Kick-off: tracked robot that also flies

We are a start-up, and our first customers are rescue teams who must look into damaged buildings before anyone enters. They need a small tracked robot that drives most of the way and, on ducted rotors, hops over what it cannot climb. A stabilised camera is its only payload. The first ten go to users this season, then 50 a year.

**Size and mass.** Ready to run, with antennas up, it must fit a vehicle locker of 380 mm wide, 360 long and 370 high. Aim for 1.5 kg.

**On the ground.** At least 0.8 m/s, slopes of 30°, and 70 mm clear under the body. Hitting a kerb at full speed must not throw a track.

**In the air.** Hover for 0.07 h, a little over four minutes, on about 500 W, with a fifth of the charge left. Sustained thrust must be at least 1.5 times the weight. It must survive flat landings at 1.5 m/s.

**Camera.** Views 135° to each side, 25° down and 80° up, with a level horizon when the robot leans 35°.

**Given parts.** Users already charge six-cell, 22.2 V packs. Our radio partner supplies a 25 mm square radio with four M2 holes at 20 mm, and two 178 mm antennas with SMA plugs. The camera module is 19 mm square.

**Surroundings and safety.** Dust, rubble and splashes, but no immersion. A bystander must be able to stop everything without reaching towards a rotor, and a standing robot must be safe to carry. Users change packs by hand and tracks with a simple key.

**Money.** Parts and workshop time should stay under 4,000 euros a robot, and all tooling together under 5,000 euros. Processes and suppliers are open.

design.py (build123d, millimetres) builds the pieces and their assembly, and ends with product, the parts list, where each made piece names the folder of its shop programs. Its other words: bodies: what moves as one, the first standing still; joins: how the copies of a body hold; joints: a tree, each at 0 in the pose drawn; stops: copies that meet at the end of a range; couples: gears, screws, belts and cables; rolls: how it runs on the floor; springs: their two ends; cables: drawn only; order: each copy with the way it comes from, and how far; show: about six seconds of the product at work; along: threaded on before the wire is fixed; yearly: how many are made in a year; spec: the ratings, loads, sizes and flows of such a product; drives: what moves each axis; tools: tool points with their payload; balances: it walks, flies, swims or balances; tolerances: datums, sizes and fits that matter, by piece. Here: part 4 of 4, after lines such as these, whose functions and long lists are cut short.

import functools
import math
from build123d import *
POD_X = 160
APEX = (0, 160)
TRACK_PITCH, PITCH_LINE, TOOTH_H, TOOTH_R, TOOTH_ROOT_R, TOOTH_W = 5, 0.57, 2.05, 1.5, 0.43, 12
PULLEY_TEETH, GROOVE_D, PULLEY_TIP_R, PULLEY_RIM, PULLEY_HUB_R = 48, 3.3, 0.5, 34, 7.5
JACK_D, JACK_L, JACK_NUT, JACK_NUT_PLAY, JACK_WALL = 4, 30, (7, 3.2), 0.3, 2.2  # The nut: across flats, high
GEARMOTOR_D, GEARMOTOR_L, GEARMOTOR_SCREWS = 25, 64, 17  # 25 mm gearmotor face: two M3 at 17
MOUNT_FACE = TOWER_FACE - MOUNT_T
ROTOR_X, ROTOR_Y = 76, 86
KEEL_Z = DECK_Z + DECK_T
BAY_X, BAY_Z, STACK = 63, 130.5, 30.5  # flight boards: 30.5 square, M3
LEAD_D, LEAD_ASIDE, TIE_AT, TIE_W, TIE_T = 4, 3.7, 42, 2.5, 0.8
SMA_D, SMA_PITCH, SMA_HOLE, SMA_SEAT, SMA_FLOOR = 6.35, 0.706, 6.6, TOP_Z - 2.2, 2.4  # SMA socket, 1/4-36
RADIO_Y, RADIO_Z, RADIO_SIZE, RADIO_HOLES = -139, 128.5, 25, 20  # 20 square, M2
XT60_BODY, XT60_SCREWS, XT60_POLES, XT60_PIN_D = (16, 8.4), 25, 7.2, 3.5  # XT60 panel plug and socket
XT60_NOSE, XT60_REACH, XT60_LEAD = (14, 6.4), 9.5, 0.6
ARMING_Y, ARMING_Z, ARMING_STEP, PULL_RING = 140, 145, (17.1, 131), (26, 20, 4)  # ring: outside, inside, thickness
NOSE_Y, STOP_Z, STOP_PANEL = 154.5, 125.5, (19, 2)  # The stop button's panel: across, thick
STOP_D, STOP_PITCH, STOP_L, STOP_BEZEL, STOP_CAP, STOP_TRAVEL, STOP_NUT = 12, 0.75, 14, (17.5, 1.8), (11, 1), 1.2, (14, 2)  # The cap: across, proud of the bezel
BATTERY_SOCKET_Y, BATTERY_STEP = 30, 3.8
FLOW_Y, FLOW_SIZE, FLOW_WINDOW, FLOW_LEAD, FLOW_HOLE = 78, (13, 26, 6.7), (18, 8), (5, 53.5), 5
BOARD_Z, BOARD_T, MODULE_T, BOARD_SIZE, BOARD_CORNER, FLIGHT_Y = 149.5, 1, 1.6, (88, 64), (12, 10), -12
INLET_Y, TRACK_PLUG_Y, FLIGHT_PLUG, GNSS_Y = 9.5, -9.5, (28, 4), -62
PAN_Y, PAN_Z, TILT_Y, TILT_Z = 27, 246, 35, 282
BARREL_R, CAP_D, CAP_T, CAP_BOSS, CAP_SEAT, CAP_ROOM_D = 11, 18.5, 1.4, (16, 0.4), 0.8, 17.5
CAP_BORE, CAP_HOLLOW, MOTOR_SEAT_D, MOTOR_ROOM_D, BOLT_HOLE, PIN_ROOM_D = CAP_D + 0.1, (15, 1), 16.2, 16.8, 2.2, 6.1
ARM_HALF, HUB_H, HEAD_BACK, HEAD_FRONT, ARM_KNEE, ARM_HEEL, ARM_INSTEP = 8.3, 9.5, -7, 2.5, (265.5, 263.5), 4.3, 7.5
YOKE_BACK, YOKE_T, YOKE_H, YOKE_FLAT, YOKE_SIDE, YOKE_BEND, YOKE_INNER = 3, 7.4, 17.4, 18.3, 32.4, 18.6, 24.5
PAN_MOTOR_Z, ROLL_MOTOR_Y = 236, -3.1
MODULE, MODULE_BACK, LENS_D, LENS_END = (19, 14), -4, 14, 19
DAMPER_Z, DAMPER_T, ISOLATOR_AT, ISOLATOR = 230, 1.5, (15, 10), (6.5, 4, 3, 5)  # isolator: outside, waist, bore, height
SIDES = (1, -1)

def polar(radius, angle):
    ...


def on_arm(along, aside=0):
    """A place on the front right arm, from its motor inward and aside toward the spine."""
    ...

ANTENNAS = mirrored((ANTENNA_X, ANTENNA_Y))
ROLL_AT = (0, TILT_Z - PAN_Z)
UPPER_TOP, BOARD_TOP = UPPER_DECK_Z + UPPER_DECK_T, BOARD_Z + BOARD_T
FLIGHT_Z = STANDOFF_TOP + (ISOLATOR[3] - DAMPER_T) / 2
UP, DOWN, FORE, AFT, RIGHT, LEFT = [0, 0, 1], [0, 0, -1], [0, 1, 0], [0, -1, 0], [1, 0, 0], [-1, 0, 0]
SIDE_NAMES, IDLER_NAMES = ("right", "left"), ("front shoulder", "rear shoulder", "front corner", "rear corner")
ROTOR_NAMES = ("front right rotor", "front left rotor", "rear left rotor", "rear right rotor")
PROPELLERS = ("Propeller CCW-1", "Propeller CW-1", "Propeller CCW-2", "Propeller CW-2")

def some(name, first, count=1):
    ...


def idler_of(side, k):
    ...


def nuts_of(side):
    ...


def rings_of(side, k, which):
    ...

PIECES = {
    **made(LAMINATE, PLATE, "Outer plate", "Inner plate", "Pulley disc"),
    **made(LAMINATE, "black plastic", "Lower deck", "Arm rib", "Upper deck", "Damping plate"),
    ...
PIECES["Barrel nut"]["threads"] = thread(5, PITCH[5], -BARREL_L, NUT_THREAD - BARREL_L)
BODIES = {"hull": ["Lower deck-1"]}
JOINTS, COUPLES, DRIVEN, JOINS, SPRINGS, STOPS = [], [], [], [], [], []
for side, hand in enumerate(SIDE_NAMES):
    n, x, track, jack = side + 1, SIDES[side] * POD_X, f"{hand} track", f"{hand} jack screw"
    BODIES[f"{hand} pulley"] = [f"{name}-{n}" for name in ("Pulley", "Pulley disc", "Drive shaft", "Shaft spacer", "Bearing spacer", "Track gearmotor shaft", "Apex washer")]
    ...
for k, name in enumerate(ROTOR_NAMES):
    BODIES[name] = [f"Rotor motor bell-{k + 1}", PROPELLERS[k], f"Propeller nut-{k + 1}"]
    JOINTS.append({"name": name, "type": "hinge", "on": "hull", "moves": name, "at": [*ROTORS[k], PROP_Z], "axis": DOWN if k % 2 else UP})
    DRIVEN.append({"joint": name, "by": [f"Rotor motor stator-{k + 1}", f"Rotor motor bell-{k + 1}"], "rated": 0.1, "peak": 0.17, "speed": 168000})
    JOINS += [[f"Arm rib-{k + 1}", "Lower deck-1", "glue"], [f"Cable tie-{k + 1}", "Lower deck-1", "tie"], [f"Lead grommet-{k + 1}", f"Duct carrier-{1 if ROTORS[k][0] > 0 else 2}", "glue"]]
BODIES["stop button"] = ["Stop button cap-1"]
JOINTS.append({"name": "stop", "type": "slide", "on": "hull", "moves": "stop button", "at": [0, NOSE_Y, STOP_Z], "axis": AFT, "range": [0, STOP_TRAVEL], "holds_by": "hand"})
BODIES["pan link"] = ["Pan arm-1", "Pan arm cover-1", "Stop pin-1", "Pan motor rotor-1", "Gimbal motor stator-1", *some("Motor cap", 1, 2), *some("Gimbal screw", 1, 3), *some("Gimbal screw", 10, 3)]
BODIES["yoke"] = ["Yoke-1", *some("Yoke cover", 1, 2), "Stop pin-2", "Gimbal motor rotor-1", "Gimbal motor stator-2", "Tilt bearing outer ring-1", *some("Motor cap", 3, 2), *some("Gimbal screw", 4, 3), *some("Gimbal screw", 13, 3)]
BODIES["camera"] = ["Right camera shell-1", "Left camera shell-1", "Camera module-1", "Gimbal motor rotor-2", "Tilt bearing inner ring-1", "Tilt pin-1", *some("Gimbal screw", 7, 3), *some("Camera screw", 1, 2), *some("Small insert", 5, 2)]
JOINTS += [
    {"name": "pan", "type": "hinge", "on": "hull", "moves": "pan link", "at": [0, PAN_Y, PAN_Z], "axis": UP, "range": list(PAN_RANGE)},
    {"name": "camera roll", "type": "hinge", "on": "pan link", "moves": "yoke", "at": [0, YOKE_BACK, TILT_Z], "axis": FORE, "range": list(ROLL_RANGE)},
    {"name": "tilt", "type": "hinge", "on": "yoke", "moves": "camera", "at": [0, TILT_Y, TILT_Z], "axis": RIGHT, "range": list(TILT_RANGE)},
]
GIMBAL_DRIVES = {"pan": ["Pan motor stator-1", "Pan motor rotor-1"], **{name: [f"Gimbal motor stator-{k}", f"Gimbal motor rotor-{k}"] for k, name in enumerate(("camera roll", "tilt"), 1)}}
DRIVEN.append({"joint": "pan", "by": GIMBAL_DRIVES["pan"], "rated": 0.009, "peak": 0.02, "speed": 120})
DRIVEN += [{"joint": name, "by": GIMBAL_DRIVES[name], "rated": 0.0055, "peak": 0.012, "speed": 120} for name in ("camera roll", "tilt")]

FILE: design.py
INSERTS = {  # Each printed piece's inserts, by the way they go in
    "Canopy-1": [(some("Small insert", 1, 4), DOWN)],
    "Right camera shell-1": [(some("Small insert", 5, 2), LEFT)],
    "Antenna block-1": [(some("Small insert", 7, 4), FORE), (["Block insert-1"], DOWN)],
    "Nose-1": [(some("Cover insert", 13, 2), UP), (["Block insert-2"], DOWN)],
    **{f"Duct carrier-{s + 1}": [(some("Cover insert", 4 * s + 1, 4) + some("Cover insert", 2 * s + 15, 2), UP), (some("Cover insert", 2 * s + 9, 2) + some("Frame insert", 4 * s + 1, 4) + some("Frame insert", 4 * s + 9, 4), DOWN)] for s in (0, 1)},
    **{f"Pod housing-{s + 1}": [(some("Frame insert", 2 * s + 17, 2), (LEFT, RIGHT)[s]), (some("Frame insert", 2 * s + 21, 2), UP), ([f"Keel insert-{s + 1}"], (RIGHT, LEFT)[s])] for s in (0, 1)},
}
JOINS += [[copy, piece, "press"] for piece, sets in INSERTS.items() for copies, _ in sets for copy in copies]
JOINS += [[copy, "Lower deck-1", "press"] for copy in some("Press nut", 1, 6)] + [[copy, "Upper deck-1", "press"] for copy in some("Small press nut", 1, 2)]
JOINS += [[f"Motor cap-{k}", "Pan arm-1" if k < 3 else "Yoke-1", "glue"] for k in range(1, 5)]
JOINS += [
    ["Tilt bearing outer ring-1", "Yoke-1", "press"], ["Tilt pin-1", "Left camera shell-1", "glue"], ["Arming plug-1", "XT60 socket-1", "press"],
    ["Stop pin-1", "Pan arm-1", "press"], ["Stop pin-2", "Yoke-1", "press"], *[[f"Retaining washer-{k}", f"Thumb screw-{k}", "press"] for k in (1, 2)],
    ["Camera module-1", "Right camera shell-1", "glue"], ["Pan arm cover-1", "Pan arm-1", "glue"], ["Yoke cover-1", "Yoke-1", "glue"], ["Yoke cover-2", "Yoke-1", "glue"], ["Satellite receiver-1", "Upper deck-1", "glue"],
    ["Flow sensor-1", "Lower deck-1", "glue"], ["Battery-1", "Belly cover-1", "glue"], ["Belly gasket-1", "Belly cover-1", "glue"], ["Neck seal-1", "Canopy-1", "glue"],
    ["Sensor seal-1", "Sensor cover-1", "glue"], ["Strip gasket-1", "Sensor cover-1", "glue"], ["Strip gasket-2", "Tail cover-1", "glue"], *[[copy, "Upper deck-1", "glue"] for copy in some("Battery pad", 1, 2)],
]


def step(copies, way=None, travel=20, **more):
    copies = [copies] if isinstance(copies, str) else copies
    return {"put": copies, **({"from": way, "travel": travel} if way else {}), **more}


def group(name, *steps):
    return {"group": name, "steps": list(steps)}


def with_inserts(piece):
    return [step(piece), *[step(copies, way, 10) for copies, way in INSERTS[piece]]]


def pod_steps(side):
    n, hand = side + 1, SIDE_NAMES[side]
    out, inboard = (RIGHT, LEFT)[side], (LEFT, RIGHT)[side]
    bearings = [[f"Drive bearing {which} ring-{2 * side + k}" for which in ("inner", "outer")] for k in (1, 2)]
    ways = [FORE, AFT, [0, 0.6, -0.8], [0, -0.6, -0.8]]
    wheels = [
        group(f"{hand} {place} wheel", step(idler_of(side, k)), *[step([inner, outer], way, 10) for inner, outer, way in zip(rings_of(side, k, "inner"), rings_of(side, k, "outer"), (RIGHT, LEFT))])
        for k, place in enumerate(IDLER_NAMES)
    ]
    return [
        *wheels,
        group(f"{hand} belt", step(f"Track cord-{n}"), step(f"Track facing-{n}", RIGHT), step(f"Track-{n}", in_place="poured")),  # The rubber is pressed round the cord in its mould
        group(f"{hand} motor", step([f"Track gearmotor-{n}", f"Track gearmotor shaft-{n}"]), step(f"Motor mount-{n}", out), step(some("Board screw", 2 * side + 1, 2), out)),
        group(f"{hand} bearings", step(f"Bearing sleeve-{n}"), step(bearings[0], out), step(f"Bearing spacer-{n}", inboard), step(bearings[1], inboard), step(f"Drive shaft-{n}", inboard, 35)),
        group(
            f"{hand} drive", *with_inserts(f"Pod housing-{n}"), step(f"@{hand} bearings", inboard, 45),
            step(f"@{hand} motor", inboard, 30), step(some("Motor screw", 2 * side + 17, 2), inboard, 75), step(f"Shaft spacer-{n}", out), step(f"Pulley disc-{n}", out), step(f"Pulley-{n}", out),
        ),
        # With the jack screw slack and the tensioner pushed back, the belt's horns pass over the last wheel's rim. The screw is run up before the outer plate goes on.
        group(
            f"{hand} pod", step(f"Pod frame-{n}"), step(f"Tension slider-{n}", out), step(f"Tension spring-{n}", out), step(f"Jack nut-{n}", out), step(f"Jack screw-{n}", path=[[0, 2 - JACK_L, 0], [20 * out[0], 0, 0]]),
            *[step(f"@{hand} {place} wheel", way, 50) for place, way in zip(IDLER_NAMES, ways)], step(f"Inner plate-{n}", inboard), step(some("Axle", 4 * side + 1, 4), out),
            step(f"@{hand} drive", inboard), step(nuts_of(side), inboard),
            step(f"@{hand} belt", out), step(f"Outer plate-{n}", out), step(some("Pod screw", 7 * side + 1, 7) + some("Housing screw", 2 * side + 1, 2) + [f"Keel screw-{n}"], out, 30),
            step(f"Pulley disc-{n + 2}", out), step(f"Apex washer-{n}", out), step(f"Pod screw-{n + 14}", out),
        ),
        group(f"{hand} shoulder", step(f"Shoulder cover-{n}"), step(f"Roof seal-{n}", UP, 25)),
    ]


ORDER = [
    *pod_steps(0), *pod_steps(1),
    group("left ducts", *with_inserts("Duct carrier-2")),
    group("ducts", *with_inserts("Duct carrier-1"), step("@left ducts", LEFT), step(some("Spine floor", 1, 2), DOWN), step(some("Cover screw", 9, 4), DOWN)),
    group("tail", *with_inserts("Antenna block-1"), step(some("Antenna socket", 1, 2), path=[[0, 0, -10], [0, 25, 0]]), step(some("Antenna socket nut", 1, 2), UP), step("Radio-1", FORE, 25), step(some("Radio screw", 1, 4), FORE, 25)),
    group("nose", *with_inserts("Nose-1"), step(["Stop button-1", "Stop button cap-1"], FORE), step("Stop button nut-1", AFT, 35), step("XT60 socket-1", UP), step(some("Cover screw", 13, 2), UP)),
    group("upper deck", step("Upper deck-1"), step([*some("Battery pad", 1, 2), *some("Small press nut", 1, 2)], DOWN), step("XT60 plug-1", UP), step(some("Socket screw", 1, 2), UP), step("Satellite receiver-1", UP)),
    group("flight controller", step("Flight controller-1"), step(some("Isolator", 5, 4), in_place="opened")),
    group("boards", step("Ground control board-1"), step(some("Board standoff", 1, 4), UP), step(some("Standoff screw", 1, 4), DOWN), step("@flight controller", UP), step(some("Isolator screw", 5, 4), UP)),
    group("sensor cover", step("Sensor cover-1"), step(["Strip gasket-1", "Sensor seal-1"], UP)),
    group("tail cover", step("Tail cover-1"), step("Strip gasket-2", UP)),
    group("pack", step("Belly cover-1"), step(["Belly gasket-1", *some("Retaining washer", 1, 2)], UP), step("Battery-1", UP)),
    group(
        "camera", *with_inserts("Right camera shell-1"), step(GIMBAL_DRIVES["tilt"], RIGHT), step(some("Gimbal screw", 7, 3), LEFT, 25), step("Camera module-1", LEFT, 25),
        step("Left camera shell-1", LEFT), step(some("Camera screw", 1, 2), LEFT, 30),
    ),
    # Each lead is threaded with its piece, before the caps and covers go on.
    group(
        "head", step("Yoke-1"), step(GIMBAL_DRIVES["camera roll"], AFT), step(some("Gimbal screw", 4, 3), FORE), step("@camera", path=[[-1, 0, 0], [0, 40, 0]]), step(some("Gimbal screw", 13, 3), RIGHT),
        step(["Tilt bearing inner ring-1", "Tilt bearing outer ring-1"], LEFT), step(["Tilt pin-1", "Stop pin-2"], LEFT),
    ),
    group(
        "gimbal", step("Pan arm-1"), step("Stop pin-1", DOWN), step(GIMBAL_DRIVES["pan"], DOWN), step(some("Gimbal screw", 1, 3), UP),
        step("@head", FORE, 40), step(some("Gimbal screw", 10, 3), AFT), step("Motor cap-1", path=[[0, 0, 2], [0, 40, 0]]), step("Motor cap-2", AFT), step("Motor cap-3", RIGHT), step("Motor cap-4", LEFT),
        step(some("Yoke cover", 1, 2), UP), step("Pan arm cover-1", LEFT),
    ),
    group("damper", step("Damping plate-1"), step(some("Isolator", 1, 4), in_place="opened")),
    group(
        "roof", *with_inserts("Canopy-1"), step("@damper", DOWN, 85), step(some("Isolator screw", 1, 4), DOWN, 85),
        step("Neck seal-1", UP), step("Gimbal base-1", UP), step("@gimbal", UP), step(some("Base screw", 1, 3), DOWN, 85),
    ),
    step("Lower deck-1"), step(some("Press nut", 1, 6) + some("Arm rib", 1, 4), UP), step("@ducts", UP), step(some("Deck screw", 1, 8), DOWN),
    step("@tail", AFT, 45), step("@nose", FORE, 45), step(some("Block screw", 1, 2), DOWN), step(some("Cover screw", 15, 4), UP),
    step(some("Deck standoff", 1, 6), UP, 60), step(some("Deck screw", 9, 6), DOWN),
    *[step([f"Rotor motor stator-{k}", f"Rotor motor bell-{k}"], UP, 50) for k in range(1, 5)], step(some("Motor screw", 1, 16), DOWN), step(some("Cable tie", 1, 4), in_place="tied"),
    step(some("Lead grommet", 1, 4), in_place="opened"),
    step("@upper deck", UP, 40), step(some("Motor screw", 21, 2), UP), step(some("Cross tube", 1, 2), UP), step(some("Tube clamp", 1, 2), UP),
    step("@right pod", RIGHT, 90), step("@left pod", LEFT, 90), step(some("Tube pin screw", 1, 4), DOWN, 30), step(some("Clamp screw", 1, 4), UP, 30),
    step(["Gimbal controller-1", "Speed controller-1"], DOWN, 50), step(some("Bay hatch", 1, 2), DOWN, 40), step(some("Motor screw", 23, 8), DOWN, 40), step("@boards", UP), step(some("Board screw", 5, 4), UP, 30),
    step("@right shoulder", UP, 40), step("@left shoulder", UP, 40), step("@roof", UP, 40), step(some("Cover screw", 1, 8), UP, 100), step(some("Antenna", 1, 2), UP),
    step("Flow sensor-1", DOWN), step("@sensor cover", DOWN), step("@tail cover", DOWN), step(some("Belly screw", 1, 4), DOWN), step("@pack", DOWN, 50), step(some("Thumb screw", 1, 2), DOWN),
    step(list(PROPELLERS), UP, 40), step(some("Propeller nut", 1, 4), UP, 30), step("Arming plug-1", UP),
]


def cable(d, finish, *points):
    """Points are (x, y, z) on the hull or (body, x, y, z); the cable heads from each point's neighbour to the next."""
    spots = [(p[0], Vector(p[1:])) if isinstance(p[0], str) else ("hull", Vector(p)) for p in points]
    ways = [(spots[min(k + 1, len(spots) - 1)][1] - spots[max(k - 1, 0)][1]).normalized() for k in range(len(spots))]
    return {"d": d, "finish": finish, "through": [[body, list(spot), [round(v, 3) for v in way]] for (body, spot), way in zip(spots, ways)]}


def round_duct(x, y, z, *spots):
    """Spots are (radius, angle)."""
    return [(x + u, y + v, z) for u, v in (polar(*spot) for spot in spots)]


def rotor_lead(side, end):
    """From a motor's base along its arm, through the notch in the keel and up to its socket on the speed controller."""
    arm = [(*on_arm(along, LEAD_ASIDE), KEEL_Z + LEAD_D / 2 + 0.1) for along in (13.7, 28, TIE_AT, 52)] + [(36.5, 37.5, 110)]
    left = [(33.5, 32, 113), (33.5, 26.5, 117), (36.5, 20.5, 121.5), (41.5, 13, 124.5), (47, 8.5, 126.3), (54, 5.8, 127.8)]
    right = [(33.5, 32, 113), (33.5, 26.5, 117), (37, 20.5, 121.5), (41.5, 13.5, 127.5), (41, 7.5, 134), (36, 3.5, 140), (27, 2.5, 144), (0, 3, 143.5), (-26, 3, 143), (-38, 3, 141), (-48, 3.2, 139)]
    return cable(LEAD_D, BLACK, *[(side * x, end * y, z) for x, y, z in arm + (right if side > 0 else left)])


def gimbal_lead(links, lane):
    """It passes so many of the gimbal's links, in its own lane, and twists in the motors' hollow shafts."""
    aside = lane * (COAX_D + 0.1)
    return cable(COAX_D, BLACK, *[(body, *(Vector(p) + Vector(across) * aside)) for body, across, way in GIMBAL_WAYS[:links] for p in way])


BLACK, RED = "black rubber", "red rubber"
MAIN_D, COAX_D = 4.5, 1
POLE, PLUG_Z, MOTOR_REAR = XT60_POLES / 2, BOARD_TOP + 2.3, POD_X + MOUNT_FACE - GEARMOTOR_L
BOARD_EDGE, FLIGHT_PLUG_Z, FLIGHT_REAR = BOARD_SIZE[0] / 2, FLIGHT_Z + 3.2, FLIGHT_Y - 17.5
GIMBAL_WAYS = [  # Each link, the direction in which the leads lie side by side there, and their way
    ("hull", FORE, [(BAY_X, 4, 133.7), (BAY_X, 4, 141), (62, 6, 151), (54, 15, 160), (38, 24, 164), (20, PAN_Y, 163.5), (6, PAN_Y, 163.5), (1.6, PAN_Y, 165.3), (0, PAN_Y, 169.5), (0, PAN_Y, 190), (0, PAN_Y, 210), (0, PAN_Y, DAMPER_Z - 0.5), (0, PAN_Y, PAN_MOTOR_Z - 1)]),
    ("pan link", RIGHT, [(0, y, z) for y, z in [(26.8, 243), (27.1, 246.5), (26, 250), (22.7, 251.6), (17, 251.3), (10, 251.1), (5.4, 252.6), (1.8, 257.7), (-2.2, 265), (-3.6, 270), (-5, 273.8), (-5.2, 276.2), (-5.5, 279.1), (-4.3, 281.4), (-1.6, 282.9)]]),
    ("yoke", UP, [(x, y, TILT_Z + 0.65) for x, y in [(-0.3, 2.9), (-0.5, 5.9), (0.7, 8.3), (3.3, 9.4), (7, 8.9), (11.5, 7.2), (16.5, 7.6), (22.5, 13.4), (27.6, 20), (28.8, 26), (29.2, 31.4), (27.8, 33.8), (24.9, 35.1)]]),
    ("camera", UP, [(x, TILT_Y, TILT_Z + 0.55) for x in (20, 14, MODULE[0] / 2)]),
]

# Rails
#   9 V, 0.45 A, from the flight controller's regulator: the radio.
#   5 V, 0.3 A, from the flight controller's regulator: itself, the satellite receiver and the flow sensor. No fault of the ground drive stops the flight.
#   12 V, 5 A and briefly 6, from the board: both track bridges (2 A limit each), the gimbal controller (0.5 A, behind a resettable fuse) and the board's logic.
#   5 V and 3.3 V, 0.1 A, from the board: its microcontroller and the two track encoders.
# Stopping
#   The rotors start only by the remote's arming switch, which also cuts them; the board's watchdog stops the tracks 0.5 s after the link is lost.
#   A 3 N push on the red button in the nose opens the stop input of the pack's protection board, whose transistors then cut every drive and stay off until
#     the arming plug has been drawn and put back. A two-core lead joins the button to the signal pin and the minus of the pack's plug; a broken lead stops too.
#   The arming plug isolates the standing robot for transport and service.
# Drivers, inputs and their cables
#   Rotor motors: the speed controller's four 35 A channels, by three 18 AWG cores in a sleeve along each arm, with MR30 plugs. No brakes.
#   Track motors and encoders: a DRV8871 and a timer input each, by six-core leads in the shoulders. They brake through the bridges.
#   Gimbal motors, their encoders and the camera: the gimbal controller, by four micro-coaxial looms, whose flat plugs pass the hollow shafts.
#   Radio: 9 V and serial from the flight controller, video from the gimbal controller, a coaxial lead to each antenna.
# The rotor leads are tied to the arms, and all other cables lie under the covers
CABLES = [
    cable(MAIN_D, RED, (POLE, BATTERY_SOCKET_Y + 2, 142.5), (4, 41, 143), (4.5, 53.5, 142.5), *[(POLE, y, z) for y, z in ((85, 134), (103.5, 125.5), (114.5, 124), (124.5, 125), (133, 129), (ARMING_Y, ARMING_Z - XT60_REACH))]),
    cable(
        MAIN_D, RED, *[(-POLE, y, z) for y, z in ((ARMING_Y, ARMING_Z - XT60_REACH), (133, 129), (124, 125.3), (114, 126), (104, 132))],
        (-3, 92.5, 147), (-4.5, 77, 152), (-10, 60, 144.5), (-14.5, 49.5, 143.5), (-27, 38.5, 147), (-37, 29, 141), (-40.5, 16.5, 135.5), (-45, 8, 134.4),
    ),
    cable(MAIN_D, BLACK, (-5, BATTERY_SOCKET_Y + 1.5, 143.5), (-16, 35, 145.5), (-26.5, 34.5, 143), (-34, 30, 136.5), (-36.5, 21.5, 130), (-37.5, 13, 127), (-40.5, 6.5, 126.5), (-46, 0, 128.2)),
    cable(1.6, BLACK, *[(0, y, z) for y, z in ((NOSE_Y - STOP_L, STOP_Z), (125, 125), (100, 128), (75, 137), (53, 143), (42, 144), (36, 142.8), (BATTERY_SOCKET_Y + 2.5, UPPER_TOP + 2))]),
    *[rotor_lead(side, end) for side in SIDES for end in SIDES],
    cable(2.6, RED, (-78, 4, 135.5), (-75, 6, 141.5), (-70, 7.5, 146.5), (-62, 8.5, 150.5), (-53, 9, 152.5), (-BOARD_EDGE, INLET_Y, PLUG_Z)),
    *[cable(3, BLACK, (side * BOARD_EDGE, TRACK_PLUG_Y, PLUG_Z), (side * 52.5, -7, 155), (side * 62.5, -3.5, 157.5), (side * MOTOR_REAR, 0, APEX[1])) for side in SIDES],
    cable(2, BLACK, (-78, -3, 135.5), (-75, -5.5, 140.5), (-70.5, -8.5, 147), (-64, -11, 153.5), (-53.5, -13, 160), (-36, -13.5, 164), (-17.5, FLIGHT_Y, FLIGHT_PLUG_Z)),
    cable(2, BLACK, (17.5, FLIGHT_Y + 3, FLIGHT_PLUG_Z), (21, -4.5, 163.5), (24.5, -0.5, 161), (*FLIGHT_PLUG, BOARD_TOP + 4.2)),
    cable(1.6, BLACK, (-6, FLIGHT_REAR, FLIGHT_PLUG_Z), (-6.5, -37, 161), (-6, -43, 153.5), (-6, -48.5, 145), (-6, GNSS_Y + 9, 140)),
    cable(1.4, BLACK, (0, FLIGHT_Y + 18, FLIGHT_PLUG_Z), (5, 20, 162.5), (11, 36, 158), (12.5, 47, 147), (9.5, 52.5, 133), (5.5, 53.5, 120), (*FLOW_LEAD, KEEL_Z + 1), (5, 55.5, 103), (5.5, 59.5, 101), (5, FLOW_Y - FLOW_SIZE[1] / 2, 101)),
    cable(2, BLACK, (BOARD_EDGE, INLET_Y, PLUG_Z), (50.5, 7.5, 151.5), (55.5, 4.5, 147), (54.5, 1, 140.5), (48, 0, 134.5)),
    cable(2.4, BLACK, (3, FLIGHT_REAR, FLIGHT_PLUG_Z), (2.5, -39.5, 162.5), (2, -72, 150.5), (-0.5, -104, 132.5), (0, -123.5, 126.5), (0, RADIO_Y + 5, RADIO_Z - 4)),
    cable(1.4, BLACK, (BAY_X, -17.5, 134), (56, -20.8, 137.8), *round_duct(ROTOR_X, -ROTOR_Y, 141, (66.8, 122), (67.5, 135), (69, 150), (67.5, 165), (66.8, 180)), (7, -108, 136), (5, -126, 130), (5, RADIO_Y + 3, RADIO_Z + 1)),
    *[cable(1.1, BLACK, (x, y, SMA_SEAT - SMA_FLOOR - 6), (x, y + 1.3, 139), (x, y + 5, 135.6), (x, y + 5.4, 130.8), (x, y + 2, 127.8), (x, RADIO_Y + 3, 127.5)) for x, y in ANTENNAS],
    *[gimbal_lead(links, lane) for links, lane in enumerate((1.5, -1.5, 0.5, -0.5), 1)],
]

TOLERANCES = {
    "Motor cap": {"features": [{"at": [CAP_D / 2, 0, CAP_T / 2], "size": "js7"}]},
    "Pan arm": {"features": [{"at": [CAP_BORE / 2, y, z], "size": "JS7"} for y, z in ((0, HUB_H - CAP_SEAT / 2), (HEAD_BACK - PAN_Y + CAP_SEAT / 2, ROLL_AT[1]))]},
    "Yoke": {"features": [{"at": [way * (YOKE_SIDE - CAP_SEAT / 2), CAP_BORE / 2, 0], "size": "JS7"} for way in SIDES]},
}

product = {
    "name": "Tracked ground-aerial hybrid robot with four ducted rotors and a camera gimbal",
    "yearly": 50,
    "pieces": PIECES,
    "bodies": BODIES,
    "joins": JOINS,
    "joints": JOINTS,
    "stops": STOPS,
    "couples": COUPLES,
    "springs": SPRINGS,
    "drives": DRIVEN,
    "tools": [{"on": "Camera module-1", "at": [0, TILT_Y + LENS_END - 1, TILT_Z], "payload_kg": 0}],
    "balances": True,  # It flies.
    "rolls": {"along": FORE, "wheels": [[f"{hand} {place} idler", f"Track-{side + 1}"] for side, hand in enumerate(SIDE_NAMES) for place in IDLER_NAMES[2:]]},
    "cables": CABLES,
    "tolerances": TOLERANCES,
    "order": ORDER,
    "show": [
        {"move": {"roll": PULLEY_TEETH * TRACK_PITCH, "right track": 360, "left track": 360, "pan": 60}, "seconds": 1.5},
        {"move": {"pan": -100, "tilt": 60, "camera roll": 25}, "seconds": 1.5},
        {"move": {"pan": 0, "tilt": -25, "camera roll": -25}, "seconds": 1},
        {"move": {**{name: 2160 for name in ROTOR_NAMES}, "tilt": 0, "camera roll": 0}, "seconds": 2, "steady": True},
    ],
    "spec": {"grams": 1500, "size": [344, 320, 330], "volts": 22.2, "watts": 500, "run_hours": 0.07},
}
